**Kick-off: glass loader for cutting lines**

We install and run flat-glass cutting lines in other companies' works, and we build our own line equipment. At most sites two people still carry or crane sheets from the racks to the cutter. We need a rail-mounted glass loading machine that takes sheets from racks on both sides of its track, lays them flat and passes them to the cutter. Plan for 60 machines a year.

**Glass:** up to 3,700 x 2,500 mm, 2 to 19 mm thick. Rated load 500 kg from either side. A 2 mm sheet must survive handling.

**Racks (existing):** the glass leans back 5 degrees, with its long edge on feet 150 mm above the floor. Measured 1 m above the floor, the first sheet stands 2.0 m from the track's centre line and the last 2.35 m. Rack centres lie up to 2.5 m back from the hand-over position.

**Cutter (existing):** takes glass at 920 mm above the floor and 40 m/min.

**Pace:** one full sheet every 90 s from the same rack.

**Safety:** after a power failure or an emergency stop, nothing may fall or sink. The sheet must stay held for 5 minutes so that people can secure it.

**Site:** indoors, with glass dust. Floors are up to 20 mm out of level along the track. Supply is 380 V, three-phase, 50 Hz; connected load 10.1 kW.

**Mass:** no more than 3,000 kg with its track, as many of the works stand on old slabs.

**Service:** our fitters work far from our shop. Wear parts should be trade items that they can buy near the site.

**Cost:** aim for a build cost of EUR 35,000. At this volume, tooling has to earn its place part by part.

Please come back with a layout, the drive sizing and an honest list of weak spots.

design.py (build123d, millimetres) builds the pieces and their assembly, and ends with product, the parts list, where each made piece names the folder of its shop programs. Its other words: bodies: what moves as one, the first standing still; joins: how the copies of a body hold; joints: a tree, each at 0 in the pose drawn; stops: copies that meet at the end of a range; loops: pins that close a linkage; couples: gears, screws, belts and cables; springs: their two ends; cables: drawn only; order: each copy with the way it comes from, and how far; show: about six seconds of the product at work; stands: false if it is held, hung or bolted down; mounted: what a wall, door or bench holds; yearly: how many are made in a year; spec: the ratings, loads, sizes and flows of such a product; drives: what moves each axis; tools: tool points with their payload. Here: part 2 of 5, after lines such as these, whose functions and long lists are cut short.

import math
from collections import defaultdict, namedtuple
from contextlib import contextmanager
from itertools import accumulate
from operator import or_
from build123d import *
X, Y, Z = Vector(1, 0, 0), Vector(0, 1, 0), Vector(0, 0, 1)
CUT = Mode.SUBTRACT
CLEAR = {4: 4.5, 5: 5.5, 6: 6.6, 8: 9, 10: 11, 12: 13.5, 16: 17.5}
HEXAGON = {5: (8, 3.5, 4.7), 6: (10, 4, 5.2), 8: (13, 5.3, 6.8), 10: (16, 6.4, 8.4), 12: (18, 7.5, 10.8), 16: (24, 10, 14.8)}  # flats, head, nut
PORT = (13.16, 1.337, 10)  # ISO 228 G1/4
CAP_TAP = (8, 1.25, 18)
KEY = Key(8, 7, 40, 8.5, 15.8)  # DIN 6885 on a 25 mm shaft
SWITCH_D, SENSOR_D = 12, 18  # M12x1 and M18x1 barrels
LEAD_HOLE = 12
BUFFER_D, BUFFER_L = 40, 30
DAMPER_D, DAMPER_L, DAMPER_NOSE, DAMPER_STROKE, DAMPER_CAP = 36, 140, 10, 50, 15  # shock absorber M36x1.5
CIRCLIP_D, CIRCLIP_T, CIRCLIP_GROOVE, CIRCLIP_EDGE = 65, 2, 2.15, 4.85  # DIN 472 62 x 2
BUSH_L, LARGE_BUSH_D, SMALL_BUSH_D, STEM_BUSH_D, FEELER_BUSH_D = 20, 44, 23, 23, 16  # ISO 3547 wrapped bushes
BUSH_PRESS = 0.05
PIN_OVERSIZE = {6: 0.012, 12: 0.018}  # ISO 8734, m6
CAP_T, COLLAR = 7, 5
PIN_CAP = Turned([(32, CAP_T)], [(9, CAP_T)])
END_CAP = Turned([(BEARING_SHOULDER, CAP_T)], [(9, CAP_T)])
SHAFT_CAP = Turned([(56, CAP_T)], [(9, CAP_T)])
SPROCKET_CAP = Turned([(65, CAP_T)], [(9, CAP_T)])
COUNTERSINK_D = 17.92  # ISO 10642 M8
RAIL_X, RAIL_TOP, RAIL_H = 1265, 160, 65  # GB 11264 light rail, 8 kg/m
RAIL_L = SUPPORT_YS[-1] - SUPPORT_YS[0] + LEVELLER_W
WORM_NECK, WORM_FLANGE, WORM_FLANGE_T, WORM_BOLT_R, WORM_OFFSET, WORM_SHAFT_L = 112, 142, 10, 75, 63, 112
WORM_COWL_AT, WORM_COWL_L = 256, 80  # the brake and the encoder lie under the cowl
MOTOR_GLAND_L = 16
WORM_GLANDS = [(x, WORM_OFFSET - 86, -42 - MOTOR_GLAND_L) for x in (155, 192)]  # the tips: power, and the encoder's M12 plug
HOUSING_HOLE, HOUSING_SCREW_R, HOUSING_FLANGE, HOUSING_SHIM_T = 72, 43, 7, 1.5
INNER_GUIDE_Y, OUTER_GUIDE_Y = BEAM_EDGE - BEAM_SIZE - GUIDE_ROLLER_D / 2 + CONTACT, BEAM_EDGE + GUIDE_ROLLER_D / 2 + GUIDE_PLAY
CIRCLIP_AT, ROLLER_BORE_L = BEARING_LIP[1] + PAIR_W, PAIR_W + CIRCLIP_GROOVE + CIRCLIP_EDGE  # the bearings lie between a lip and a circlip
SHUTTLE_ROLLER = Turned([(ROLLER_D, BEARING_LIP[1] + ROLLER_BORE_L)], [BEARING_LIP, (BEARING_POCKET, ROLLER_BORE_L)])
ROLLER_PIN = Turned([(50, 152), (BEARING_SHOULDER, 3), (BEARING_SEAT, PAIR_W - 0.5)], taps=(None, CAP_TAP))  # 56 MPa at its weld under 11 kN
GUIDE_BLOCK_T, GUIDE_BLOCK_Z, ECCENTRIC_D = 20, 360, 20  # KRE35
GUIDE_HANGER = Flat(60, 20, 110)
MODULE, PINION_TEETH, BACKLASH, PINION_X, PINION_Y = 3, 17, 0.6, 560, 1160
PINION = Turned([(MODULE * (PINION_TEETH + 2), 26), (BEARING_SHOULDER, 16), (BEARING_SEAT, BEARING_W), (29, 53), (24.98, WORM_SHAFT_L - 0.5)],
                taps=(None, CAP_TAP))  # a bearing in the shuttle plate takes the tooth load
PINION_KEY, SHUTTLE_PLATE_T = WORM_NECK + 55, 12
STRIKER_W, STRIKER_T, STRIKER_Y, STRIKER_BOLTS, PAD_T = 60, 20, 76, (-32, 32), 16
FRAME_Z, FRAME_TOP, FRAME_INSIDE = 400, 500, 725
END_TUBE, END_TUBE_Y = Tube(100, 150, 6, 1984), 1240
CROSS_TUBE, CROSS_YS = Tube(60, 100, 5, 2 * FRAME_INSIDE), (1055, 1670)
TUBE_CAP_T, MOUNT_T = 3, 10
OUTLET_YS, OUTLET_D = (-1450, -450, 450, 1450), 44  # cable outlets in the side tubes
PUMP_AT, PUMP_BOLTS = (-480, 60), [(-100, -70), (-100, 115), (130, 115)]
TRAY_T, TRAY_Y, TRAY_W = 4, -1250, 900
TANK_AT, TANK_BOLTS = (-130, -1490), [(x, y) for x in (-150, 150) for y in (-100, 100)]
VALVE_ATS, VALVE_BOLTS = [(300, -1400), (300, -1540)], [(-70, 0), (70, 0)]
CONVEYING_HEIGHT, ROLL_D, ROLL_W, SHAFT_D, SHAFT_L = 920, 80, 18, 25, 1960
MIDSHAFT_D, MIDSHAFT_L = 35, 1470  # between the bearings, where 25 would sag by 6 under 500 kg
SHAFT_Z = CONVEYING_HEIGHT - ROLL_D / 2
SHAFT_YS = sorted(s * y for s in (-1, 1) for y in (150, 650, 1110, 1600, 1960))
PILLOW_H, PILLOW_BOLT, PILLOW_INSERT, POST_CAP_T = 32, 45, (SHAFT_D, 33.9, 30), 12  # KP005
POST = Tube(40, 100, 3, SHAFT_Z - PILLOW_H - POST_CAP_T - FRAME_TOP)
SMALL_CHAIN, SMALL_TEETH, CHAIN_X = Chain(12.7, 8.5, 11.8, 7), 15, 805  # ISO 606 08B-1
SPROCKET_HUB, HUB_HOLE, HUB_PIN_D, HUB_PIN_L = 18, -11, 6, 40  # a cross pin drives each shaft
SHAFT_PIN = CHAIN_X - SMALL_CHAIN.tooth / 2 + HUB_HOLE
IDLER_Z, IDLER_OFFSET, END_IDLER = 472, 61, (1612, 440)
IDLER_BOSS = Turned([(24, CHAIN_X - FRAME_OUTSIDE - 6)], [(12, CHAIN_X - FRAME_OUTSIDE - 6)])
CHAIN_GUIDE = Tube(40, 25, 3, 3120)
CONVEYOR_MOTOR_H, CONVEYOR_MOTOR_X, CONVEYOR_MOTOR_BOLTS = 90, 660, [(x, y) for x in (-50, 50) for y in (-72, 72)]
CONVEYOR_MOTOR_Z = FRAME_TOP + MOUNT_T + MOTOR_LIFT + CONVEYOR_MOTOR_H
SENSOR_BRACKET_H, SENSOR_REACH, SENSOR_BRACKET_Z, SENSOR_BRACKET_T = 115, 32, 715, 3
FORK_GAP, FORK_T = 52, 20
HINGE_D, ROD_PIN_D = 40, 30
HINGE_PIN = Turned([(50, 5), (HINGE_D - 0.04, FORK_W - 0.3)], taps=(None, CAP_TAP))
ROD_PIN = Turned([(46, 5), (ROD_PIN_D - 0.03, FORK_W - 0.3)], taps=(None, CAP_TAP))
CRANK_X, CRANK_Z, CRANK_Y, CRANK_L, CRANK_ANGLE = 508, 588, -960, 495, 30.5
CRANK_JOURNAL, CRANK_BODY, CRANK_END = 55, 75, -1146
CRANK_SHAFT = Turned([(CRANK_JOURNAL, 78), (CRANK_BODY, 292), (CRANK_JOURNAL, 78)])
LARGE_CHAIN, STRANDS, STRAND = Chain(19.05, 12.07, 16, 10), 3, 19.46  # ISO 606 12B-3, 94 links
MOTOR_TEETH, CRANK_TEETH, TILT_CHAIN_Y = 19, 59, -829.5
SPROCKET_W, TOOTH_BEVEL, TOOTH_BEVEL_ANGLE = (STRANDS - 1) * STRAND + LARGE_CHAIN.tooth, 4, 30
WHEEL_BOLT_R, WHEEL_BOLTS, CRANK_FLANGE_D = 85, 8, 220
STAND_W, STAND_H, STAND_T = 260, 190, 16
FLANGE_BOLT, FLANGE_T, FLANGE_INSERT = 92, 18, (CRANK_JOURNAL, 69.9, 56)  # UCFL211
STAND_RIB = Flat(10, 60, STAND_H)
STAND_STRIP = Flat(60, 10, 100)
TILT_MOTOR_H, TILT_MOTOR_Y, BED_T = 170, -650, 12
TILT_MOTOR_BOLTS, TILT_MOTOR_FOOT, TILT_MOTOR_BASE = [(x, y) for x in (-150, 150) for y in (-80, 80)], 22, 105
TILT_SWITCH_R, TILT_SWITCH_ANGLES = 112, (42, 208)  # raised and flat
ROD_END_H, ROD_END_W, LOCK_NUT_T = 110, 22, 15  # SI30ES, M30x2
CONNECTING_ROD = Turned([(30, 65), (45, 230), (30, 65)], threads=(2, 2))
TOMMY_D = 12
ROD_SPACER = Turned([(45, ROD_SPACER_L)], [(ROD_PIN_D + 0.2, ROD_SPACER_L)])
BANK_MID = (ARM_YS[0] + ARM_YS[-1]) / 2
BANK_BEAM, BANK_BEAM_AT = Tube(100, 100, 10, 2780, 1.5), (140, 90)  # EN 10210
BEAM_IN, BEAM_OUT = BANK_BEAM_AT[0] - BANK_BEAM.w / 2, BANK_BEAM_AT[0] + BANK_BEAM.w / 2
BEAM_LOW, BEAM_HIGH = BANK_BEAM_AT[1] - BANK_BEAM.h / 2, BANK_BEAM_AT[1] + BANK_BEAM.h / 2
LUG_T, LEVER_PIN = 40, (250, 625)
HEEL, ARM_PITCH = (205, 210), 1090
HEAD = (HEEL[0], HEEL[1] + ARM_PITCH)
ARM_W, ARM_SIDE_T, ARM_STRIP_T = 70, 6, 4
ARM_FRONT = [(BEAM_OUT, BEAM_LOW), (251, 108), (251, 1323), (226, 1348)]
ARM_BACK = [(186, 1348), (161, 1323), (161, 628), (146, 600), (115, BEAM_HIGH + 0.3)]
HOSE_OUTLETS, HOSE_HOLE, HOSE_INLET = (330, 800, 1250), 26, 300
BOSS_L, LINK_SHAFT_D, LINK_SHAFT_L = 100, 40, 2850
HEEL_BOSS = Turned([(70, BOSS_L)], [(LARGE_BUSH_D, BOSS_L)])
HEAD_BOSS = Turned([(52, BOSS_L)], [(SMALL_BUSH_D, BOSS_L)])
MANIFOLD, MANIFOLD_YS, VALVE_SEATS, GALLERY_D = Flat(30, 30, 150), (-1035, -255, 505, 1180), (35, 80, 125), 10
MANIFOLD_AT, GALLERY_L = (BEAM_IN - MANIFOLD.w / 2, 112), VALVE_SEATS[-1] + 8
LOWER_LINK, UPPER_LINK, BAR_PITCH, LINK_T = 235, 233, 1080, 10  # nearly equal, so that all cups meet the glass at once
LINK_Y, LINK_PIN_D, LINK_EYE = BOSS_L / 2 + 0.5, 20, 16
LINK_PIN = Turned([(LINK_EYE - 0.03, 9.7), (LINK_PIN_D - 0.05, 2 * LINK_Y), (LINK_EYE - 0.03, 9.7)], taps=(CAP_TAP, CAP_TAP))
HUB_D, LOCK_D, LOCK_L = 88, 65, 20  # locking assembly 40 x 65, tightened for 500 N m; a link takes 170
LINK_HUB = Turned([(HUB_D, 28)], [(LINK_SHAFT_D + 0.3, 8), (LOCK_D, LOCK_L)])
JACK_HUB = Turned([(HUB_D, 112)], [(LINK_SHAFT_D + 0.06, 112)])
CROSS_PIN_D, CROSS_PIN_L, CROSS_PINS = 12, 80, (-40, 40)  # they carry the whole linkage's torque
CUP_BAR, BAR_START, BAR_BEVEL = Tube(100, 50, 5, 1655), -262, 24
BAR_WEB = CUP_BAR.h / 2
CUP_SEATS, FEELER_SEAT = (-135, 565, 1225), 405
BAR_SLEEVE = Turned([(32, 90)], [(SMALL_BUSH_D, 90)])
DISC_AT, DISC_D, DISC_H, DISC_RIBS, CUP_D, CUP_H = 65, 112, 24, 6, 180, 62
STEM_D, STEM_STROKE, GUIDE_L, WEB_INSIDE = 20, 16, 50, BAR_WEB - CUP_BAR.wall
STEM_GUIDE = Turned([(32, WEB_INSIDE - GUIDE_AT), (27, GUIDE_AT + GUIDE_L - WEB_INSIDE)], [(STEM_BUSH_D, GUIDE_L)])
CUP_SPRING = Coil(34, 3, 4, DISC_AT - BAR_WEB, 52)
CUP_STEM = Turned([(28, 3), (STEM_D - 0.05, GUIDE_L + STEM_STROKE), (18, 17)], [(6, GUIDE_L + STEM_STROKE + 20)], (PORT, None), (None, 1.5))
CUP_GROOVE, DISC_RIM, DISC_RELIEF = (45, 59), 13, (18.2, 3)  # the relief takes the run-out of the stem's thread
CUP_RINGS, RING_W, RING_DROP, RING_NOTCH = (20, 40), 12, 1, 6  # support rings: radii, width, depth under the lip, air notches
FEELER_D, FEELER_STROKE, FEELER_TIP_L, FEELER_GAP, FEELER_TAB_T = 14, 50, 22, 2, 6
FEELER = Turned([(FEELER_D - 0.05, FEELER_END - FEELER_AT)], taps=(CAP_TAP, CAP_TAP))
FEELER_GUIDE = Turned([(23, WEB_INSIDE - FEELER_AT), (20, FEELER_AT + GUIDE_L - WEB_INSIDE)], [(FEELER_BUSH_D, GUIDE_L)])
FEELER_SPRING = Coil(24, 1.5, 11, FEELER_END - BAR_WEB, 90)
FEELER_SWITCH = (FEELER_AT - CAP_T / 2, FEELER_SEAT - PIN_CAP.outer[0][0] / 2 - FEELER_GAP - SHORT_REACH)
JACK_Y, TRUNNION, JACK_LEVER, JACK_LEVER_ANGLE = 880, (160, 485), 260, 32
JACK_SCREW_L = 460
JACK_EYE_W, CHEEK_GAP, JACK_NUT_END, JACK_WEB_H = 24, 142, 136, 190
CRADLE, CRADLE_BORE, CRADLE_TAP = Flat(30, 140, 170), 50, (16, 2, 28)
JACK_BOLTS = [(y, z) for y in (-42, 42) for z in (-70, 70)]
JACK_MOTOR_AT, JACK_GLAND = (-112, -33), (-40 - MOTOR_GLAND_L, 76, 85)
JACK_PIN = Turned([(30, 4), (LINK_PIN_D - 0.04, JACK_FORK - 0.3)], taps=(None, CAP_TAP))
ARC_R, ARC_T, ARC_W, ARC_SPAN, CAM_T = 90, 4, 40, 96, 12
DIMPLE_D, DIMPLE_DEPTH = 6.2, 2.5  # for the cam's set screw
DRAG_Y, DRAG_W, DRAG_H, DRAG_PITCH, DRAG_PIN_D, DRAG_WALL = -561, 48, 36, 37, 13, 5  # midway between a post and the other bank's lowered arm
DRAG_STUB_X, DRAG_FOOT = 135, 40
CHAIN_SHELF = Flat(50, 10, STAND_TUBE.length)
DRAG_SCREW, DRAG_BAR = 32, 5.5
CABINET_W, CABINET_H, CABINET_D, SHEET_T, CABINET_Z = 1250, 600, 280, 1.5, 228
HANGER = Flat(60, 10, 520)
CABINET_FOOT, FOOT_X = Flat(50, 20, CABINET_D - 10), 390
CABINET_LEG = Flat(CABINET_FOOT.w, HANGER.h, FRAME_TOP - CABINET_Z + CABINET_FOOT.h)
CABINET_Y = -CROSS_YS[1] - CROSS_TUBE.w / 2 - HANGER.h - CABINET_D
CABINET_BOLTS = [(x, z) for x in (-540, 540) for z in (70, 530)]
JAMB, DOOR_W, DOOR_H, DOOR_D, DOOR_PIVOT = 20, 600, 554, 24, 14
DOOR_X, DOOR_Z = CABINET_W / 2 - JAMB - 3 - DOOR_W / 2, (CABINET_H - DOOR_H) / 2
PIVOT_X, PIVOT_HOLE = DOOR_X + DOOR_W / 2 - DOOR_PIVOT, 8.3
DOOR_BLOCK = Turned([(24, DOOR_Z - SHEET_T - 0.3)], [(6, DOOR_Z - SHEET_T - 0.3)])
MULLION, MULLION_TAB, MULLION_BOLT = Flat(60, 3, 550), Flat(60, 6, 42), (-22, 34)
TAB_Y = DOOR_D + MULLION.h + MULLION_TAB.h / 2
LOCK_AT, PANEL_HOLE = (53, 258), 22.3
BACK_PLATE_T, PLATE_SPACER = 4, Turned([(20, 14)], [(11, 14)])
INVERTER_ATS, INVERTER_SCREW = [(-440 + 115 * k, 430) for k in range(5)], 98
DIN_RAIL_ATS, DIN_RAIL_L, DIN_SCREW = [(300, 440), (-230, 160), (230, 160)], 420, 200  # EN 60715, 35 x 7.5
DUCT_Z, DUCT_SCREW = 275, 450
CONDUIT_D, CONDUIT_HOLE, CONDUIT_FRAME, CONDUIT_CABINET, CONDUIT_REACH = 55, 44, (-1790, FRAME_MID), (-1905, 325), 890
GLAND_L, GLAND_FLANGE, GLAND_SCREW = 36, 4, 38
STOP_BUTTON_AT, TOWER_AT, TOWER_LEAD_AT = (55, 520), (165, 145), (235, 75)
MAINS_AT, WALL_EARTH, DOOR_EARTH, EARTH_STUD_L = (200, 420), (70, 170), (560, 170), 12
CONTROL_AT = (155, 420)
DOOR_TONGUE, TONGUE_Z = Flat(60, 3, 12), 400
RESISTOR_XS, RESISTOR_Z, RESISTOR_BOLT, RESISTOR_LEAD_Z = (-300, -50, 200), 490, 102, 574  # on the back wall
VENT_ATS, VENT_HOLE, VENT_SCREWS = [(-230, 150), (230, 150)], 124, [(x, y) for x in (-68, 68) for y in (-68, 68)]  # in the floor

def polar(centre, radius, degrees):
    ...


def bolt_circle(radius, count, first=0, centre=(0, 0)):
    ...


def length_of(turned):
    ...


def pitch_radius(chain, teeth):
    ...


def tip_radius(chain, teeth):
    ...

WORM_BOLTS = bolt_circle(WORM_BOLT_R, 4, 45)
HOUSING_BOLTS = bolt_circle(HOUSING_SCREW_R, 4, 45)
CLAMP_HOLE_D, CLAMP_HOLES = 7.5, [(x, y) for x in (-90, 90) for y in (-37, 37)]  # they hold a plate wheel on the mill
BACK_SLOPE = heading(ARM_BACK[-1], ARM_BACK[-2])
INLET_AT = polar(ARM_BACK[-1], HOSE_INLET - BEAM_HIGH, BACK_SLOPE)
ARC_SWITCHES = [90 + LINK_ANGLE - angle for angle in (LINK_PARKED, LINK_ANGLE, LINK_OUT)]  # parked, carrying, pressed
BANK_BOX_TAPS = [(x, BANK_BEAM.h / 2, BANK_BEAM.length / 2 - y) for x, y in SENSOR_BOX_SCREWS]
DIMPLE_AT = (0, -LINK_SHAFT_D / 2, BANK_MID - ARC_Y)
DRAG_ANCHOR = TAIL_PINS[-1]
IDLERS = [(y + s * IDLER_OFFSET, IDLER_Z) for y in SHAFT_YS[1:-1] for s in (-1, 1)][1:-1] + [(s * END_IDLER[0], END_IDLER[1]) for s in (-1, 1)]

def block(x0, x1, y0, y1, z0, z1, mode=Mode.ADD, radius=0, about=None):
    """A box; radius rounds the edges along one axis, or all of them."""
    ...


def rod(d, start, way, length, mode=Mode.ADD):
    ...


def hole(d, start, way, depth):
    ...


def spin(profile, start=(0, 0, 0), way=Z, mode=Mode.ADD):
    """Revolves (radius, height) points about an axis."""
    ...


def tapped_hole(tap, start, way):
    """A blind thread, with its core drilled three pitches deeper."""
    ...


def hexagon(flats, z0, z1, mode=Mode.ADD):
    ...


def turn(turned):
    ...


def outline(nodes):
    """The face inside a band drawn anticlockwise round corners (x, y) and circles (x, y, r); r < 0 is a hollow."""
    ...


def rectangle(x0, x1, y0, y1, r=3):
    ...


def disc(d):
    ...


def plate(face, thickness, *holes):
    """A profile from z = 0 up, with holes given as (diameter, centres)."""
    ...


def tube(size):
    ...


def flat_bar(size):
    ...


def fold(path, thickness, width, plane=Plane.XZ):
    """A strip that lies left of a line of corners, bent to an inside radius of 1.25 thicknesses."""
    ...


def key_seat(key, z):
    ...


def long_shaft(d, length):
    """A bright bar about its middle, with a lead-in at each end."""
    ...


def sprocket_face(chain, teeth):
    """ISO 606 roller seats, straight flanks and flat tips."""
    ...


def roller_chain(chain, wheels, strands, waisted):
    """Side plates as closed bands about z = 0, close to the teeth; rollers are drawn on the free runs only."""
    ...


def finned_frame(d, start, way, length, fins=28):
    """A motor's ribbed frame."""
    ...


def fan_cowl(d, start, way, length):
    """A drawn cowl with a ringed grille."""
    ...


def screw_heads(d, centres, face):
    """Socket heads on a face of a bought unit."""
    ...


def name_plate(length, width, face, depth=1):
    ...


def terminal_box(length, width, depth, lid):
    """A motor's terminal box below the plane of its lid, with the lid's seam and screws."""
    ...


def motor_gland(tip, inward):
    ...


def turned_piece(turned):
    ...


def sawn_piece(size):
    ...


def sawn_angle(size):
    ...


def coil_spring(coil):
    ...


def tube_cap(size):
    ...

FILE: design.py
def make_stand_rib():
    return sawn_piece(STAND_RIB)


def make_stand_strip():
    return sawn_piece(STAND_STRIP)


def make_roller_pin():
    return turned_piece(ROLLER_PIN)


def make_shuttle_roller():
    with BuildPart() as piece:
        turn(SHUTTLE_ROLLER)
        hole(CIRCLIP_D, (0, 0, CIRCLIP_AT), Z, CIRCLIP_GROOVE)
    return piece.part


def make_guide_block():
    """Welded by its back to the end tube, or by its side to a hanger."""
    back, side = END_TUBE_Y - END_TUBE.w / 2 - OUTER_GUIDE_Y, CROSS_YS[0] - CROSS_TUBE.w / 2 - GUIDE_HANGER.h - INNER_GUIDE_Y
    with BuildPart() as piece:
        plate(rectangle(-side, side, -20, back), GUIDE_BLOCK_T, (ECCENTRIC_D, [(0, 0)]))
    return piece.part


def make_guide_hanger():
    return sawn_piece(GUIDE_HANGER)


def make_shuttle_plate():
    with BuildPart() as piece:
        plate(rectangle(-95, 95, CROSS_YS[0] + CROSS_TUBE.w / 2 - PINION_Y, 110), SHUTTLE_PLATE_T,
              (HOUSING_HOLE, [(0, 0)]), (6, HOUSING_BOLTS), (10, WORM_BOLTS))
    return piece.part


def make_pinion():
    """Involute teeth, 20 degrees, cut on the shaft."""
    radius, pressure = MODULE * PINION_TEETH / 2, math.radians(20)
    base, root = radius * math.cos(pressure), radius - 1.25 * MODULE

    def half_gap(r):
        roll = math.acos(min(base / r, 1))
        return math.degrees((math.pi * MODULE / 2 + BACKLASH) / 2 / radius + math.tan(roll) - roll - math.tan(pressure) + pressure)

    radii = [base + (radius + 1.1 * MODULE - base) * k / 5 for k in range(6)]
    upper, lower = ([polar((0, 0), r, s * half_gap(r)) for r in [root] + radii] for s in (1, -1))
    with BuildSketch() as gap:
        with BuildLine():
            Polyline(upper[1], upper[0], lower[0], lower[1])
            Spline(lower[1:])
            Polyline(lower[-1], (radius + 2 * MODULE, 0), upper[-1])
            Spline(upper[1:])
        make_face()
    with BuildPart() as piece:
        turn(PINION)
        with BuildSketch():
            with PolarLocations(0, PINION_TEETH, -90):
                add(gap.sketch)
        extrude(amount=PINION.outer[0][1], dir=Z, mode=CUT)
        key_seat(KEY, PINION_KEY)
    return piece.part


def make_striker():
    with BuildPart() as piece:
        plate(rectangle(-STRIKER_W / 2, STRIKER_W / 2, -155, 48), STRIKER_T, (CLEAR[12], [(0, y) for y in STRIKER_BOLTS]))
    return piece.part


def make_striker_pad():
    with BuildPart() as piece:
        plate(rectangle(-STRIKER_W, STRIKER_W, -48, 48), PAD_T, (12, [(0, y) for y in STRIKER_BOLTS]))
    return piece.part


def make_pump_plate():
    with BuildPart() as piece:
        plate(rectangle(-125, 150, -95, 135), MOUNT_T, (8, PUMP_BOLTS))
    return piece.part


def make_conveyor_plate():
    with BuildPart() as piece:
        plate(rectangle(-70, 100, -88, 88), MOUNT_T, (8, CONVEYOR_MOTOR_BOLTS))
    return piece.part


def make_service_tray():
    """Behind the cabinet; carries the vacuum tank and the bank valves."""
    far = -CROSS_YS[1] + CROSS_TUBE.w / 2 - TRAY_Y
    with BuildPart() as piece:
        fold([(far, 60), (far, 0), (0, 0)], TRAY_T, TRAY_W, Plane.YZ)
        for (x, y), bolts in [(TANK_AT, TANK_BOLTS)] + [(at, VALVE_BOLTS) for at in VALVE_ATS]:
            for dx, dy in bolts:
                hole(CLEAR[8], (x + dx, y + dy - TRAY_Y, 0), Z, TRAY_T)
    return piece.part


def make_chain_shelf():
    with BuildPart() as piece:
        flat_bar(CHAIN_SHELF)
        hole(6, (0, CHAIN_SHELF.h / 2, DRAG_ANCHOR[0] - DRAG_SCREW - FRAME_INSIDE + CHAIN_SHELF.length), -Y, CHAIN_SHELF.h)
    return piece.part


def make_idler_boss():
    return turned_piece(IDLER_BOSS)


def make_chain_guide():
    """An angle under the conveyor chain's return run."""
    return sawn_angle(CHAIN_GUIDE)


def make_sensor_bracket():
    reach = SENSOR_REACH + 18
    with BuildPart() as piece:
        fold([(reach, SENSOR_BRACKET_H), (0, SENSOR_BRACKET_H), (0, 0), (reach, 0)], SENSOR_BRACKET_T, POST.w - 4)
        hole(SENSOR_D, (SENSOR_REACH, 0, SENSOR_BRACKET_H), -Z, SENSOR_BRACKET_T)
        hole(LEAD_HOLE, (SENSOR_REACH, 0, 0), Z, SENSOR_BRACKET_T)
    return piece.part


def make_conveyor_shaft():
    with BuildPart() as piece:
        long_shaft(SHAFT_D, SHAFT_L)
        long_shaft(MIDSHAFT_D, MIDSHAFT_L)
        hole(HUB_PIN_D, (SHAFT_D / 2, 0, SHAFT_PIN), -X, SHAFT_D)
    return piece.part


def make_idle_shaft():
    with BuildPart() as piece:
        long_shaft(SHAFT_D, SHAFT_L)
        long_shaft(MIDSHAFT_D, MIDSHAFT_L)
    return piece.part


def conveyor_wheel(d):
    """Hub, web and crowned rim; the bore grips the shaft. One mould makes both bores, with a core pin for each."""
    bore, hub, r, half = d / 2, MIDSHAFT_D / 2 + 5, ROLL_D / 2, ROLL_W / 2
    side = [(bore - 0.3, half), (hub, half), (hub + 0.5, 3.5), (r - 6.5, 3.5), (r - 6, half), (r - 2, half), (r - 0.3, half - 2)]
    with BuildPart() as piece:
        spin([(bore - 0.43, 0), *side, (r, 0), *[(x, -z) for x, z in side[::-1]]])
    return piece.part


def make_conveyor_wheel():
    return conveyor_wheel(MIDSHAFT_D)


def make_end_wheel():
    """Outside the bearings, on the shaft's thinner end."""
    return conveyor_wheel(SHAFT_D)


# ---- Tilt drive

def make_crank_shaft():
    return turned_piece(CRANK_SHAFT)


def make_crank_web():
    with BuildPart() as piece:
        plate(outline([(0, 0, 55), (170, 0, 66), (CRANK_L, 0, 44)]), FORK_T, (CRANK_BODY + 0.2, [(0, 0)]), (ROD_PIN_D, [(CRANK_L, 0)]))
    return piece.part


def make_crank_flange():
    with BuildPart() as piece:
        plate(disc(CRANK_FLANGE_D), STAND_T, (CRANK_BODY + 0.2, [(0, 0)]), (CLEAR[16], bolt_circle(WHEEL_BOLT_R, WHEEL_BOLTS)))
    return piece.part


def make_plate_wheel():
    """One row of the crank's triplex sprocket; a hexagon stud in its small hole is the flag for the tilt switches."""
    start, reach = tip_radius(LARGE_CHAIN, CRANK_TEETH) - TOOTH_BEVEL, TOOTH_BEVEL + 1
    drop = reach * math.tan(math.radians(TOOTH_BEVEL_ANGLE))
    with BuildPart() as piece:
        plate(sprocket_face(LARGE_CHAIN, CRANK_TEETH), LARGE_CHAIN.tooth, (CRANK_BODY + 0.2, [(0, 0)]), (CLAMP_HOLE_D, CLAMP_HOLES),
              (CLEAR[16], bolt_circle(WHEEL_BOLT_R, WHEEL_BOLTS)), (8, [polar((0, 0), TILT_SWITCH_R, TILT_SWITCH_ANGLES[0] - CRANK_ANGLE)]))
        for face, inward in ((0, Z), (LARGE_CHAIN.tooth, -Z)):
            spin([(start, 0), (start + reach, 0), (start + reach, drop)], (0, 0, face), inward, CUT)
    return piece.part


def make_wheel_spacer():
    with BuildPart() as piece:
        plate(disc(210), STRAND - LARGE_CHAIN.tooth, (CRANK_BODY + 0.2, [(0, 0)]), (CLEAR[16], bolt_circle(WHEEL_BOLT_R, WHEEL_BOLTS)))
    return piece.part


def make_connecting_rod():
    """Its length is set by half turns of a rod end; a bar in the cross hole holds it for the lock nuts."""
    d = CONNECTING_ROD.outer[1][0]
    with BuildPart() as piece:
        turn(CONNECTING_ROD)
        hole(TOMMY_D, (0, d / 2, length_of(CONNECTING_ROD) / 2), -Y, d)
    return piece.part


def make_rod_pin():
    return turned_piece(ROD_PIN)


def make_rod_spacer():
    return turned_piece(ROD_SPACER)


def make_hinge_pin():
    return turned_piece(HINGE_PIN)


def end_cap(turned):
    with BuildPart() as piece:
        turn(turned)
        spin([(0, CAP_T), (COUNTERSINK_D / 2, CAP_T), (0, CAP_T - COUNTERSINK_D / 2)], mode=CUT)
    return piece.part


def make_shaft_cap():
    return end_cap(SHAFT_CAP)


def make_sprocket_cap():
    return end_cap(SPROCKET_CAP)


def make_end_cap():
    return end_cap(END_CAP)


def make_pin_cap():
    return end_cap(PIN_CAP)


# ---- Bank

def make_bank_beam():
    with BuildPart() as piece:
        tube(BANK_BEAM)
        hole(6, (DRAG_STUB_X + DRAG_SCREW - BANK_BEAM_AT[0], BANK_BEAM.h / 2, BANK_MID + BANK_BEAM.length / 2 - DRAG_Y), -Y, BANK_BEAM.wall)
        for start in BANK_BOX_TAPS:
            hole(4, start, -Y, BANK_BEAM.wall)
    return piece.part


def make_bank_beam_cap():
    return tube_cap(BANK_BEAM)


def make_hinge_lug():
    with BuildPart() as piece:
        plate(outline([(0, 0, 42), (BEAM_IN + 30, BEAM_LOW - 8), (BEAM_IN + 30, BEAM_LOW), (BEAM_IN, BEAM_LOW), (BEAM_IN, BEAM_HIGH - 4)]), LUG_T,
              (LARGE_BUSH_D, [(0, 0)]))
    return piece.part


def make_tilt_lever():
    with BuildPart() as piece:
        plate(outline([(BEAM_IN + 20, BEAM_HIGH), (BEAM_OUT, BEAM_HIGH), (BEAM_OUT, BEAM_LOW + 10), (275, 140), (*LEVER_PIN, 45)]), FORK_T,
              (LINK_SHAFT_D + 6, [HEEL]), (ROD_PIN_D, [LEVER_PIN]))
    return piece.part


def make_jack_cheek():
    with BuildPart() as piece:
        plate(outline([(BEAM_IN + 34, BEAM_HIGH), (BEAM_OUT, BEAM_HIGH), (BEAM_OUT, BEAM_LOW + 10), (*HEEL, 66), (*TRUNNION, 36)]), FORK_T,
              (LARGE_BUSH_D, [HEEL]), (LINK_PIN_D, [TRUNNION]))
    return piece.part


def make_jack_web():
    """Ties the cheeks together; a drift reaches the cross pins through its holes."""
    with BuildPart() as piece:
        plate(rectangle(-CHEEK_GAP / 2, CHEEK_GAP / 2, 0, JACK_WEB_H, 1), LINK_T, (16, [(y, HEEL[1] - BEAM_HIGH) for y in CROSS_PINS]))
    return piece.part


def make_arm_side():
    with BuildPart() as piece:
        plate(outline([*ARM_FRONT, *ARM_BACK[:-1], (ARM_BACK[-1][0], BEAM_HIGH), (BEAM_OUT, BEAM_HIGH)]), ARM_SIDE_T,
              (HEEL_BOSS.outer[0][0] + 0.2, [HEEL]), (HEAD_BOSS.outer[0][0] + 0.2, [HEAD]))
    return piece.part


def make_arm_front():
    with BuildPart() as piece:
        fold([*ARM_FRONT, (ARM_BACK[0][0] + 3, ARM_BACK[0][1])], ARM_STRIP_T, ARM_W - 2 * ARM_SIDE_T)
        for z in HOSE_OUTLETS:
            hole(HOSE_HOLE, (ARM_FRONT[1][0], 0, z), -X, ARM_STRIP_T)
    return piece.part


def make_arm_back():
    with BuildPart() as piece:
        fold(ARM_BACK, ARM_STRIP_T, ARM_W - 2 * ARM_SIDE_T)
        hole(OUTLET_D, (INLET_AT[0], 0, INLET_AT[1]), X.rotate(Axis.Y, 90 - BACK_SLOPE), ARM_STRIP_T)
    return piece.part


def make_heel_boss():
    return turned_piece(HEEL_BOSS)


def make_head_boss():
    return turned_piece(HEAD_BOSS)


def make_manifold():
    """One inlet at the end, and a port for each cup's valve."""
    with BuildPart() as piece:
        flat_bar(MANIFOLD)
        spin([(0, 0), (GALLERY_D / 2, 0), (GALLERY_D / 2, GALLERY_L), (0, GALLERY_L + 0.3 * GALLERY_D)], mode=CUT)
        tapped_hole(PORT, (0, 0, 0), Z)
        for z in VALVE_SEATS:
            tapped_hole(PORT, (0, MANIFOLD.h / 2, z), -Y)
    return piece.part


def make_switch_arc():
    with BuildPart() as piece:
        with BuildSketch(Plane.XZ.rotated((0, 0, 90 - ARC_SPAN / 2))):
            with Locations((ARC_R + ARC_T / 2, 0)):
                Rectangle(ARC_T, ARC_W)
        revolve(revolution_arc=ARC_SPAN)
        for angle in ARC_SWITCHES:
            hole(SWITCH_D, (0, 0, 0), X.rotate(Axis.Z, angle), 2 * ARC_R)
    return piece.part


def make_switch_cam():
    with BuildPart() as piece:
        plate(outline([(0, 0, 32), (0, ARC_R - 23, 7)]), CAM_T, (LINK_SHAFT_D + 0.2, [(0, 0)]))
        hole(6, (0, 0, CAM_T / 2), -Y, 32)
    return piece.part


# ---- Cup linkage

def make_link_shaft():
    with BuildPart() as piece:
        long_shaft(LINK_SHAFT_D, LINK_SHAFT_L)
        spin([(0, 0), (DIMPLE_D / 2, 0), (DIMPLE_D / 2, DIMPLE_DEPTH), (0, DIMPLE_DEPTH + 0.3 * DIMPLE_D)], DIMPLE_AT, Y, CUT)
        for z in CROSS_PINS:
            hole(CROSS_PIN_D, (LINK_SHAFT_D / 2, 0, BANK_MID - JACK_Y + z), -X, LINK_SHAFT_D)
    return piece.part


def hub_lever(length, eye):
    """A tapered lever whose root is saddled on its hub."""
    with BuildPart() as piece:
        plate(outline([(0, 0, 31), (length, 0, 21)]), LINK_T, (HUB_D, [(0, 0)]), (eye, [(length, 0)]))
    return piece.part


def make_lower_link():
    return hub_lever(LOWER_LINK, LINK_EYE)


def make_jack_lever():
    return hub_lever(JACK_LEVER, LINK_PIN_D)


def make_upper_link():
    with BuildPart() as piece:
        plate(outline([(0, 0, 21), (UPPER_LINK, 0, 21)]), LINK_T, (LINK_EYE, [(0, 0), (UPPER_LINK, 0)]))
    return piece.part


def make_link_hub():
    return turned_piece(LINK_HUB)


def make_jack_hub():
    with BuildPart() as piece:
        turn(JACK_HUB)
        for z in CROSS_PINS:
            hole(CROSS_PIN_D, (HUB_D / 2, 0, length_of(JACK_HUB) / 2 + z), -X, HUB_D)
    return piece.part


def make_link_pin():
    return turned_piece(LINK_PIN)


def make_jack_pin():
    return turned_piece(JACK_PIN)


def make_jack_cradle():
    half = CRADLE.w / 2
    with BuildPart() as piece:
        Box(*CRADLE)
        for d, at in [(CRADLE_BORE, (0, 0))] + [(CLEAR[10], at) for at in JACK_BOLTS]:
            hole(d, (half, *at), -X, CRADLE.w)
        for s in (-1, 1):
            tapped_hole(CRADLE_TAP, (0, s * CRADLE.h / 2, 0), -s * Y)
    return piece.part


def channel_bar(seats):
    """A channel with bevelled ends, about its lower pin; the web faces the glass."""
    end, bevel, half = BAR_START + CUP_BAR.length, CUP_BAR.h * math.tan(math.radians(BAR_BEVEL)), CUP_BAR.w / 2
    with BuildPart() as piece:
        with BuildSketch(Plane.XZ):
            Polygon((BAR_WEB, BAR_START), (BAR_WEB, end), (-BAR_WEB, end - bevel), (-BAR_WEB, BAR_START + bevel), align=None)
        extrude(amount=half, both=True)
        block(-BAR_WEB, BAR_WEB - CUP_BAR.wall, CUP_BAR.wall - half, half - CUP_BAR.wall, BAR_START, end, CUT)
        for z in (0, BAR_PITCH):
            hole(SMALL_BUSH_D, (0, half, z), -Y, CUP_BAR.w)
        for d, z in [(STEM_GUIDE.outer[1][0], z) for z in CUP_SEATS] + seats:
            hole(d, (BAR_WEB, 0, z), -X, CUP_BAR.wall)
    return piece.part


def make_cup_bar():
    return channel_bar([])


def make_feeler_bar():
    return channel_bar([(FEELER_GUIDE.outer[1][0], FEELER_SEAT)])


def make_bar_sleeve():
    return turned_piece(BAR_SLEEVE)


def make_stem_guide():
    return turned_piece(STEM_GUIDE)


def make_cup_stem():
    return turned_piece(CUP_STEM)


def make_cup_spring():
    return coil_spring(CUP_SPRING)


def make_feeler():
    return turned_piece(FEELER)


def make_feeler_guide():
    return turned_piece(FEELER_GUIDE)


def make_feeler_spring():
    return coil_spring(FEELER_SPRING)


def make_feeler_tab():
    """In the channel, below the feeler; holds its switch."""
    with BuildPart() as piece:
        plate(rectangle(-16, WEB_INSIDE - FEELER_SWITCH[0], -20, 20, 2), FEELER_TAB_T, (SWITCH_D, [(0, 0)]))
    return piece.part

def make_cup_disc():
    """A ribbed casting that screws on to the stem."""
    r, thread, floor = DISC_D / 2, CUP_STEM.outer[-1][0], DISC_H - 6
    with BuildPart() as rib:
        for x, top in ((15, 3), (r - 4, 15)):
            with BuildSketch(Plane.YZ.offset(x)):
                lean = 0.06 * (floor + 1 - top)
                Polygon((-3.2, floor + 1), (-3.2 + lean, top), (3.2 - lean, top), (3.2, floor + 1), align=None)
        loft(ruled=True)
    with BuildPart() as piece:
        spin([(0, 0), (18, 0), (19.5, floor), (r - 6, floor), (r - 5.5, DISC_RIM), (r - 0.7, DISC_RIM), (r, DISC_H), (0, DISC_H)])
        with PolarLocations(0, DISC_RIBS):
            add(rib.part)
        hole(thread, (0, 0, 0), Z, DISC_H)
        hole(DISC_RELIEF[0], (0, 0, 0), Z, DISC_RELIEF[1])
    return piece.part


def make_suction_cup():
    """Bonded round the disc; the groove behind the lip lets it settle on the glass, which then lies flat on two notched rings."""
    r, seat, (low, high), floor = CUP_D / 2, DISC_D / 2, CUP_GROOVE, DISC_H + 5
    with BuildPart() as piece:
        for ring in CUP_RINGS:
            inner, outer, top = ring - RING_W / 2, ring + RING_W / 2, CUP_H - RING_DROP
            spin([(inner - 1, floor), (outer + 1, floor), (outer, top), (inner, top)])
        with PolarLocations(0, 2, angular_range=180):
            Box(DISC_D, RING_NOTCH, 2 * CUP_H, mode=CUT)
        with BuildSketch(Plane.XZ) as section:
            Polygon((11, DISC_H), (seat, DISC_H), (seat - 0.7, DISC_RIM), (seat + 8, DISC_RIM), (r, 33), (r, low), (r - 12, 50), (r - 6, high), (r - 6, CUP_H),
                    (r - 10, CUP_H), (r - 18, 51), (r - 19, 36), (seat + 4, floor), (11.5, floor), align=None)
            fillet([section.vertices().sort_by_distance((*corner, 0))[0] for corner in ((r, 33), (r - 19, 36))], 14)
        revolve()
    return piece.part


# ---- Cabinet

def make_cabinet_shell():
    """Floor, back and roof, with a slot for each mullion tab and a window for each vent."""
    with BuildPart() as piece:
        fold([(SHEET_T, 0), (CABINET_D, 0), (CABINET_D, CABINET_H), (SHEET_T, CABINET_H)], SHEET_T, CABINET_W - 2 * SHEET_T, Plane.YZ)
        for x, z in CABINET_BOLTS:
            hole(CLEAR[10], (x, CABINET_D, z), -Y, SHEET_T)
        with Locations((0, TAB_Y, CABINET_H / 2)):
            Box(MULLION_TAB.w + 0.2, MULLION_TAB.h + 0.2, CABINET_H, mode=CUT)
        hole(CLEAR[5], (*TOWER_AT, CABINET_H), -Z, SHEET_T)
        hole(LEAD_HOLE, (*TOWER_LEAD_AT, CABINET_H), -Z, SHEET_T)
        for x in RESISTOR_XS:
            hole(LEAD_HOLE, (x, CABINET_D, RESISTOR_LEAD_Z), -Y, SHEET_T)
            for s in (-1, 1):
                hole(CLEAR[5], (x + s * RESISTOR_BOLT, CABINET_D, RESISTOR_Z), -Y, SHEET_T)
        with Locations(*VENT_ATS):
            Box(VENT_HOLE, VENT_HOLE, 4 * SHEET_T, mode=CUT)
            with Locations(*VENT_SCREWS):
                Cylinder(CLEAR[5] / 2, 4 * SHEET_T, mode=CUT)
    return piece.part


def cabinet_side(*holes):
    gland = (CONDUIT_CABINET[0] - CABINET_Y, CONDUIT_CABINET[1] - CABINET_Z)
    with BuildPart() as piece:
        plate(rectangle(SHEET_T, CABINET_D, 0, CABINET_H, 1), SHEET_T, (CONDUIT_HOLE, [gland]), (CLEAR[5], bolt_circle(GLAND_SCREW, 2, 0, gland)), *holes)
    return piece.part


def make_right_wall():
    return cabinet_side()


def make_left_wall():
    return cabinet_side((PANEL_HOLE, [STOP_BUTTON_AT, MAINS_AT, CONTROL_AT]))


def make_door_frame():
    with BuildPart() as piece:
        with BuildSketch():
            RectangleRounded(CABINET_W, CABINET_H, 1)
            RectangleRounded(CABINET_W - 2 * JAMB, CABINET_H - 2 * JAMB, 1, mode=CUT)
        extrude(amount=SHEET_T)
    return piece.part


def door(*holes):
    """A pan, its face on z = 0, hung at its +x edge."""
    x, y, notch = DOOR_W / 2, DOOR_H / 2, 4.5
    with BuildPart() as piece:
        fold([(-x, DOOR_D), (-x, 0), (x, 0), (x, DOOR_D)], SHEET_T, DOOR_H - 2 * notch)
        fold([(-y, DOOR_D), (-y, 0), (y, 0), (y, DOOR_D)], SHEET_T, DOOR_W - 2 * notch, Plane.YZ)
        hole(PIVOT_HOLE, (x - DOOR_PIVOT, y, DOOR_PIVOT), -Y, DOOR_H)
        for d, at in holes:
            hole(d, (*at, 0), Z, SHEET_T)
    return piece.part


def make_left_door():
    return door()


def make_right_door():
    """Its closing edge is notched over the left door's tongue, so that the lock holds both."""
    with BuildPart() as piece:
        add(door((PANEL_HOLE, (LOCK_AT[0] - DOOR_X, CABINET_H / 2 - LOCK_AT[1]))))
        with Locations((-DOOR_W / 2, CABINET_H / 2 - TONGUE_Z, DOOR_D)):
            Box(4 * SHEET_T, DOOR_TONGUE.w + 6, 2 * (DOOR_TONGUE.h + 1.5), mode=CUT)
    return piece.part


def make_door_tongue():
    return sawn_piece(DOOR_TONGUE)


def make_door_block():
    return turned_piece(DOOR_BLOCK)


def make_mullion():
    """Comes out, so that the back plate can pass."""
    x, end = MULLION_BOLT[0], MULLION_BOLT[1] - (CABINET_H - MULLION.length) / 2
    with BuildPart() as piece:
        flat_bar(MULLION)
        for z in (end, MULLION.length / 2, MULLION.length - end):
            hole(CLEAR[5], (x, MULLION.h / 2, z), -Y, MULLION.h)
    return piece.part


def make_mullion_tab():
    with BuildPart() as piece:
        flat_bar(MULLION_TAB)
        hole(5, (MULLION_BOLT[0], MULLION_TAB.h / 2, MULLION_BOLT[1]), -Y, MULLION_TAB.h)
    return piece.part


def make_lock_cam():
    with BuildPart() as piece:
        plate(outline([(0, 0, 11), (-34, 0, 8)]), 3)
        block(-4.1, 4.1, -4.1, 4.1, 0, 3, CUT)
    return piece.part


def make_cabinet_hanger():
    with BuildPart() as piece:
        flat_bar(HANGER)
        for _, z in CABINET_BOLTS[:2]:
            hole(10, (0, HANGER.h / 2, z - (CABINET_H - HANGER.length) / 2), -Y, HANGER.h)
    return piece.part


def make_cabinet_leg():
    return sawn_piece(CABINET_LEG)


def make_cabinet_foot():
    return sawn_piece(CABINET_FOOT)


def panel_screws():
    return ([(x, z + s * INVERTER_SCREW) for x, z in INVERTER_ATS for s in (-1, 1)]
            + [(x + s * DIN_SCREW, z) for x, z in DIN_RAIL_ATS for s in (-1, 1)] + [(s * DUCT_SCREW, DUCT_Z) for s in (-1, 1)])


def make_back_plate():
    with BuildPart() as piece:
        plate(rectangle(-565, 565, 45, CABINET_H - 45), BACK_PLATE_T, (CLEAR[10], CABINET_BOLTS), (4, panel_screws()))
    return piece.part


def make_plate_spacer():
    return turned_piece(PLATE_SPACER)


# ---- Bought: standard parts

def make_bolt(d, length):
    with BuildPart() as piece:
        hexagon(HEXAGON[d][0], 0, HEXAGON[d][1])
        rod(d, (0, 0, 0), -Z, length)
    return piece.part


def make_nut(d, flats=None, height=None):
    with BuildPart() as piece:
        hexagon(flats or HEXAGON[d][0], 0, height or HEXAGON[d][2])
        Hole(d / 2)
    return piece.part


def make_cap_screw(d, length):
    head, key = {4: (7, 3), 5: (8.5, 4), 6: (10, 5), 8: (13, 6)}[d]
    with BuildPart() as piece:
        rod(head, (0, 0, 0), Z, d)
        rod(d, (0, 0, 0), -Z, length)
        hexagon(key, d / 2, d, CUT)
    return piece.part


def make_countersunk_screw():
    with BuildPart() as piece:
        spin([(0, 0), (COUNTERSINK_D / 2, 0), (4, 4 - COUNTERSINK_D / 2), (4, -20), (0, -20)])
        hexagon(5, -4, 0, CUT)
    return piece.part


def make_set_screw():
    with BuildPart() as piece:
        rod(6, (0, 0, 0), -Z, 8)
        hexagon(3, -3, 0, CUT)
    return piece.part


def make_pan_screw():
    with BuildPart() as piece:
        spin([(0, 3.7), (3, 3.7), (4.75, 1.7), (4.75, 0), (2.5, 0), (2.5, -8), (0, -8)])
    return piece.part


def make_door_pivot():
    with BuildPart() as piece:
        spin([(0, 3), (6.5, 3), (6.5, 0), (4, 0), (4, -2.1), (3, -2.1), (3, -11), (0, -11)])
        block(-7, 7, -0.8, 0.8, 1.5, 3, CUT)
    return piece.part


def make_switch_flag():
    with BuildPart() as piece:
        hexagon(13, 0, 25)
        rod(8, (0, 0, 0), -Z, 9)
    return piece.part


def make_stud(d, length):
    with BuildPart() as piece:
        rod(d, (0, 0, 0), -Z, length)
    return piece.part


def make_shoulder_screw():
    with BuildPart() as piece:
        spin([(0, 14), (15, 14), (15, 0), (9.97, 0), (9.97, -25), (8, -25), (8, -47), (0, -47)])
        hexagon(10, 6, 14, CUT)
    return piece.part


def make_cross_pin(d, length):
    with BuildPart() as piece:
        Cylinder((d + PIN_OVERSIZE[d]) / 2, length)
        chamfer(piece.edges().filter_by(GeomType.CIRCLE), 1)
    return piece.part


def make_key(key):
    with BuildPart() as piece:
        with BuildSketch():
            SlotOverall(key.length, key.w)
        extrude(amount=key.h)
    return piece.part


def make_bush(bore, seat):
    with BuildPart() as piece:
        plate(disc(seat + BUSH_PRESS), BUSH_L, (bore, [(0, 0)]))
        chamfer(piece.edges().filter_by(GeomType.CIRCLE), 0.3)
    return piece.part


def make_ring(bore, d, length):
    """A washer, or one ring of a bearing."""
    with BuildPart() as piece:
        plate(disc(d), length, (bore, [(0, 0)]))
    return piece.part


def make_circlip():
    """As it sits in its groove, with an eye for the pliers on either side of the gap."""
    r, eyes = CIRCLIP_D / 2, [polar((0, 0), CIRCLIP_D / 2 - 4.5, angle) for angle in (-20, 20)]
    with BuildPart() as piece:
        with BuildSketch():
            Circle(r)
            with Locations((1, 0)):
                Circle(r - 4.5, mode=CUT)
            Polygon((0, 0), polar((0, 0), 2 * r, -20), polar((0, 0), 2 * r, 20), align=None, mode=CUT)
            with Locations(*eyes):
                Circle(2.8)
                Circle(1.25, mode=CUT)
        extrude(amount=CIRCLIP_T)
    return piece.part


def make_insert(bore, d, length):
    """The inner ring of a bearing unit, with a set screw's hole in its collar."""
    with BuildPart() as piece:
        plate(disc(d), length, (bore, [(0, 0)]))
        hole(6, (0, 0, length - COLLAR), X, d)
    return piece.part


def make_locking_assembly():
    with BuildPart() as piece:
        plate(disc(LOCK_D), LOCK_L, (LINK_SHAFT_D, [(0, 0)]))
        for at in bolt_circle(26.3, 9):
            rod(10, (*at, LOCK_L), Z, 6)
    return piece.part


def make_rail():
    half = [(27, 0), (27, 5), (3.5, 11), (3.5, 46), (12.5, 50), (12.5, RAIL_H)]
    with BuildPart() as piece:
        with BuildSketch() as section:
            Polygon(*half, *[(-x, y) for x, y in half[::-1]], align=None)
            fillet(section.vertices().group_by(Axis.Y)[-1], 5)
        extrude(amount=RAIL_L / 2, both=True)
    return piece.part


def make_buffer():
    with BuildPart() as piece:
        rod(BUFFER_D, (0, 0, 0), Z, BUFFER_L)
        rod(10, (0, 0, 0), -Z, 12)
    return piece.part


def make_shock_absorber():
    """The threaded barrel; z = 0 is the end stop's face."""
    with BuildPart() as piece:
        rod(DAMPER_D, (0, 0, DAMPER_NOSE), -Z, DAMPER_L)
        hole(10, (0, 0, DAMPER_NOSE), -Z, DAMPER_STROKE + 20)
    return piece.part


def make_absorber_plunger():
    with BuildPart() as piece:
        rod(10, (0, 0, DAMPER_NOSE - 20), Z, DAMPER_STROKE + 20)
        rod(28, (0, 0, DAMPER_NOSE + DAMPER_STROKE), Z, DAMPER_CAP)
    return piece.part


def make_follower_stud():
    with BuildPart() as piece:
        rod(16, (0, 0, 0), -Z, 32)
        rod(ECCENTRIC_D - 0.04, (0, 0, 0), -Z, 14)  # its throw of 1 is not drawn
        rod(24, (0, 0, 0), Z, 19.5)
    return piece.part


def make_pillow_block():
    """About the shaft, which lies along z; the foot is at -y."""
    with BuildPart() as piece:
        with BuildSketch():
            add(outline([(-34, -PILLOW_H), (34, -PILLOW_H), (0, 0, 30)]))
            add(rectangle(-56, 56, -PILLOW_H, 9 - PILLOW_H, 1))
            Circle(17, mode=CUT)
        extrude(amount=10, both=True)
        for s in (-1, 1):
            hole(10, (s * PILLOW_BOLT, -PILLOW_H, 0), Y, 9)
    return piece.part


def make_flange_bearing():
    with BuildPart() as piece:
        plate(outline([(FLANGE_BOLT, 0, 20), (0, 0, 65), (-FLANGE_BOLT, 0, 20), (0, 0, 65)]), FLANGE_T, (19, bolt_circle(FLANGE_BOLT, 2)))
        spin([(0, FLANGE_T), (63, FLANGE_T), (60, 40), (56, 43), (50, 43), (50, 38), (0, 38)])
        rod(8, (0, 58, 30), Y, 16)
        Hole(35)
    return piece.part


def hub_sprocket():
    """Teeth from z = 0 up, and the hub below them."""
    plate(sprocket_face(SMALL_CHAIN, SMALL_TEETH), SMALL_CHAIN.tooth)
    rod(44, (0, 0, 0), -Z, SPROCKET_HUB)
    hole(SHAFT_D, (0, 0, -SPROCKET_HUB), Z, SPROCKET_HUB + SMALL_CHAIN.tooth)


def make_shaft_sprocket():
    with BuildPart() as piece:
        hub_sprocket()
        hole(HUB_PIN_D, (22, 0, HUB_HOLE), -X, 44)
    return piece.part


def make_drive_sprocket():
    """A set screw on +x and a keyway on -x."""
    with BuildPart() as piece:
        hub_sprocket()
        hole(6, (0, 0, HUB_HOLE), X, 22)
        block(-KEY.top, 0, -KEY.w / 2, KEY.w / 2, -SPROCKET_HUB, SMALL_CHAIN.tooth, CUT)
    return piece.part


def make_idler_sprocket():
    with BuildPart() as piece:
        plate(sprocket_face(SMALL_CHAIN, SMALL_TEETH), SMALL_CHAIN.tooth, (22, [(0, 0)]))
    return piece.part


def make_motor_sprocket():
    """Triplex, 50 mm bore, DIN 6885 keyway 14 wide."""
    with BuildPart() as piece:
        plate(sprocket_face(LARGE_CHAIN, MOTOR_TEETH), SPROCKET_W)
        for k in range(STRANDS - 1):
            block(-70, 70, -70, 70, k * STRAND + LARGE_CHAIN.tooth, (k + 1) * STRAND, CUT)
        rod(90, (0, 0, -20), Z, 20 + SPROCKET_W)
        Hole(25)
        block(0, 28.8, -7, 7, -20, SPROCKET_W, CUT)
    return piece.part


def make_tilt_chain():
    with BuildPart() as piece:
        roller_chain(LARGE_CHAIN, [(0, 0, pitch_radius(LARGE_CHAIN, CRANK_TEETH)),
                                   (-CRANK_X, FRAME_Z + TILT_MOTOR_H - CRANK_Z, pitch_radius(LARGE_CHAIN, MOTOR_TEETH))], STRANDS, True)
    return piece.part


def make_conveyor_chain():
    """Over each driven shaft and the motor, under the idlers between them, and back along the guide."""
    r = pitch_radius(SMALL_CHAIN, SMALL_TEETH)
    wheels = [(y, SHAFT_Z, r) for y in SHAFT_YS[1:-1]] + [(0, CONVEYOR_MOTOR_Z, r)] + [(y, z, -r if z == IDLER_Z else r) for y, z in IDLERS]
    with BuildPart() as piece:
        roller_chain(SMALL_CHAIN, sorted(wheels, reverse=True), 1, False)
    return piece.part


def make_rod_end():
    """The eye is about y, the shank points to +z."""
    with BuildPart() as piece:
        with BuildSketch(Plane.XZ):
            add(outline([(0, 0, 36.5), (17, 55), (-17, 55)]))
        extrude(amount=10.5, both=True)
        spin([(0, 38), (12, 38), (20, 52), (20, 92), (24, 96), (24, ROD_END_H), (0, ROD_END_H)])
        hole(41, (0, -11, 0), Y, 22)
        hole(30, (0, 0, ROD_END_H), -Z, 48)
    return piece.part


# ---- Bought: drives

def make_worm_gearmotor():
    """Output along z, flange at +z; the motor points to +x."""
    with BuildPart() as piece:
        block(-72, 72, -72, 102, -46, 46, radius=14, about=Axis.Z)
        for z in (-52, -20, 14, 46):
            block(-76, 76, -74, 106, z, z + 6, radius=10, about=Axis.Z)
        rod(100, (0, 0, -55), Z, WORM_NECK + 55)
        with BuildSketch(Plane.XY.offset(WORM_NECK)):
            RectangleRounded(WORM_FLANGE, WORM_FLANGE, 16)
        extrude(amount=-WORM_FLANGE_T)
        rod(124, (0, 0, WORM_NECK), -Z, 20)
        spin([(0, -82), (32, -82), (32, 84), (68, 88), (68, 106), (0, 106)], (0, WORM_OFFSET, 0), X)
        finned_frame(138, (106, WORM_OFFSET, 0), X, 150)
        terminal_box(85, 84, 53, Plane((172, WORM_OFFSET - 108, 0), X, -Y))
        for tip in WORM_GLANDS:
            motor_gland(tip, Z)
        screw_heads(11, bolt_circle(56, 4, 45), Plane((87, WORM_OFFSET, 0), Y, -X))
        screw_heads(11, bolt_circle(62, 6), Plane((0, 0, -52), X, -Z))
        hole(40.1, (0, 0, -60), Z, 200)
        hole(104, (0, 0, WORM_NECK), -Z, 14)
        hole(115, (0, 0, WORM_NECK), -Z, 6)
        for at in WORM_BOLTS:
            hole(CLEAR[10], (*at, WORM_NECK), -Z, WORM_FLANGE_T)
    return piece.part


def make_cowl(d, length):
    with BuildPart() as piece:
        fan_cowl(d, (0, 0, 0), Z, length)
    return piece.part


def make_worm_cowl():
    """A rounded square, with a slotted grille."""
    with BuildPart() as piece:
        plate(rectangle(-68, 68, -68, 68, 44), WORM_COWL_L)
        fillet(piece.edges().group_by(Axis.Z)[-1], 12)
        with Locations((0, 0, WORM_COWL_L)), GridLocations(0, 11, 1, 7):
            Box(76, 5, 6, mode=CUT)
    return piece.part


def make_hollow_shaft():
    with BuildPart() as piece:
        Cylinder(20, WORM_SHAFT_L)
        Hole(12.51)
        block(0, KEY.top, -KEY.w / 2, KEY.w / 2, -WORM_SHAFT_L, WORM_SHAFT_L, CUT)
    return piece.part


def make_tilt_gearmotor():
    """On its feet; the output points to -y, and the motor lies below the output's axis."""
    axis, motor = (0, 0, TILT_MOTOR_H), TILT_MOTOR_H - 46
    with BuildPart() as piece:
        spin([(0, -130), (62, -130), (66, -118), (104, -114), (108, -104), (132, -100), (140, -88), (144, 60), (150, 62), (150, 96), (140, 100),
              (124, 116), (0, 116)], axis, Y)
        block(-TILT_MOTOR_BASE, TILT_MOTOR_BASE, -90, 90, 10, 100)
        for s in (-1, 1):
            block(s * 128 - 40, s * 128 + 40, -105, 105, 0, TILT_MOTOR_FOOT, radius=10, about=Axis.Z)
        finned_frame(172, (0, 116, motor), Y, 130)
        fan_cowl(176, (0, 246, motor), Y, 85)
        terminal_box(90, 80, 68, Plane((-138, 185, motor + 5), Y, -X))
        motor_gland((-112, 230 + MOTOR_GLAND_L, motor + 5), -Y)
        name_plate(44, 70, Plane((0, 185, motor + 86)), 10)
        screw_heads(13, bolt_circle(141, 8, 22.5), Plane((0, 97, TILT_MOTOR_H), X, Y))
        spin([(0, 0), (7, 0), (7, 16), (10, 16), (10, 24), (0, 26)], (0, -20, TILT_MOTOR_H + 138))  # breather
        rod(22, (0, 40, TILT_MOTOR_H + 138), Z, 18)
        with Locations(Plane((0, 80, TILT_MOTOR_H + 163), z_dir=Y)):
            Torus(16, 5)
        hole(50.1, (0, -130, TILT_MOTOR_H), Y, 60)
        for at in TILT_MOTOR_BOLTS:
            hole(18, (*at, 0), Z, TILT_MOTOR_FOOT)
    return piece.part


def make_tilt_output():
    """The output shaft with its key; z = 0 is the sprocket's rear row."""
    end = SPROCKET_W - 0.5
    with BuildPart() as piece:
        rod(50, (0, 0, -84), Z, 84 + end)
        rod(60, (0, 0, -24), Z, 4)
        block(0, 28.5, -7, 7, -18, end - 3)
        tapped_hole(CAP_TAP, (0, 0, end), -Z)
    return piece.part


def make_conveyor_gearmotor():
    """On its feet; the output points to +x."""
    axis = CONVEYOR_MOTOR_H
    with BuildPart() as piece:
        block(-68, 92, -60, 60, 8, 180, radius=14)
        block(-68, 92, -84, 84, 0, 14, radius=6, about=Axis.Z)
        for x in (-20, 20):
            block(x - 4, x + 4, -66, 66, 10, 184)
        rod(156, (-82, 0, axis + 12), X, 16)
        rod(70, (92, 0, axis), X, 10)
        finned_frame(152, (-82, 0, axis + 12), -X, 150)
        fan_cowl(156, (-232, 0, axis + 12), -X, 120)  # the brake lies under it
        lid = Plane((-155, 0, axis + 118))
        terminal_box(100, 96, 42, lid)
        name_plate(64, 44, lid)
        motor_gland((-155, 48 + MOTOR_GLAND_L, axis + 95), -Y)
        screw_heads(11, bolt_circle(84, 4, 45), Plane((-84, 0, axis + 12), Y, -X))
        for y, z in bolt_circle(84, 4, 45):
            rod(18, (-84, y, axis + 12 + z), X, 20)
        for z in (60, 90, 120):
            block(24, 76, -64, 64, z - 3, z + 3)
        spin([(0, 0), (6, 0), (6, 10), (8, 10), (8, 16), (0, 17)], (55, 0, 178))  # breather
        with Locations(Plane((0, 0, 196), z_dir=Y)):
            Torus(14, 4)
        hole(SHAFT_D + 0.1, (102, 0, axis), -X, 41)
        for at in CONVEYOR_MOTOR_BOLTS:
            hole(CLEAR[8], (*at, 0), Z, 14)
    return piece.part


def make_conveyor_output():
    with BuildPart() as piece:
        rod(SHAFT_D, (0, 0, 0), -Z, 90)
        block(-KEY.seat - KEY.h, 0, -KEY.w / 2, KEY.w / 2, -KEY.length - 3, -3)
    return piece.part


def make_jack_housing():
    """About the trunnions; the screw runs along x, the worm along z."""
    back = -CRADLE.w / 2
    with BuildPart() as piece:
        block(back - 16, back, -58, 58, -85, 85, radius=8, about=Axis.X)
        spin([(0, 30), (54, 30), (58, 70), (62, 74), (62, 146), (48, 150), (44, 172), (30, 174), (28, 186), (0, 186)], way=-X)
        for at in bolt_circle(53, 6, 30):
            rod(20, (-132, *at), -X, 16)
        screw_heads(12, bolt_circle(53, 6, 30), Plane((-148, 0, 0), Y, -X))
        name_plate(34, 44, Plane((-110, -63, 0), X, -Y), 12)
        spin([(0, -72), (30, -72), (36, -66), (36, -56), (32, -54), (32, 56), (42, 70), (70, 72), (70, 82), (0, 82)], (*JACK_MOTOR_AT, 0))
        hole(30.1, (0, 0, 0), -X, 190)
        hole(END_CAP.outer[0][0] + 2, (-JACK_NUT_END, 0, 0), -X, 60)
        for at in JACK_BOLTS:
            hole(10, (back, *at), -X, 16)
    return piece.part


def make_jack_motor():
    with BuildPart() as piece:
        spin([(0, 0), (70, 0), (70, 9), (56, 12), (56, 24), (0, 24)])
        finned_frame(126, (0, 0, 24), Z, 96)
        rod(130, (0, 0, 120), Z, 22)
        terminal_box(80, 82, 48, Plane((0, 98, 71), X, Y))
        motor_gland(JACK_GLAND, X)
        for point in bolt_circle(62, 4, 45):
            for z in (22, 112):
                rod(14, (*point, z), Z, 20)  # the lugs of the tie rods
        screw_heads(9, bolt_circle(62, 4, 45), Plane.XY.offset(132))
        screw_heads(9, bolt_circle(64, 4), Plane.XY.offset(10))
    return piece.part


def make_jack_screw():
    """Tr30x6 with an eye, and a tapped tail for the stop cap; its thread is not drawn."""
    with BuildPart() as piece:
        rod(30, (-24, 0, 0), -X, JACK_SCREW_L - 24)
        rod(40, (0, -15, 0), Y, 30)
        block(-30, 0, -12, 12, -9, 9)
        for s in (-1, 1):
            block(-40, 25, s * (JACK_EYE_W / 2 + 5) - 5, s * (JACK_EYE_W / 2 + 5) + 5, -25, 25, CUT)
        hole(LINK_PIN_D, (0, -15, 0), Y, 30)
        tapped_hole(CAP_TAP, (-JACK_SCREW_L, 0, 0), X)
    return piece.part
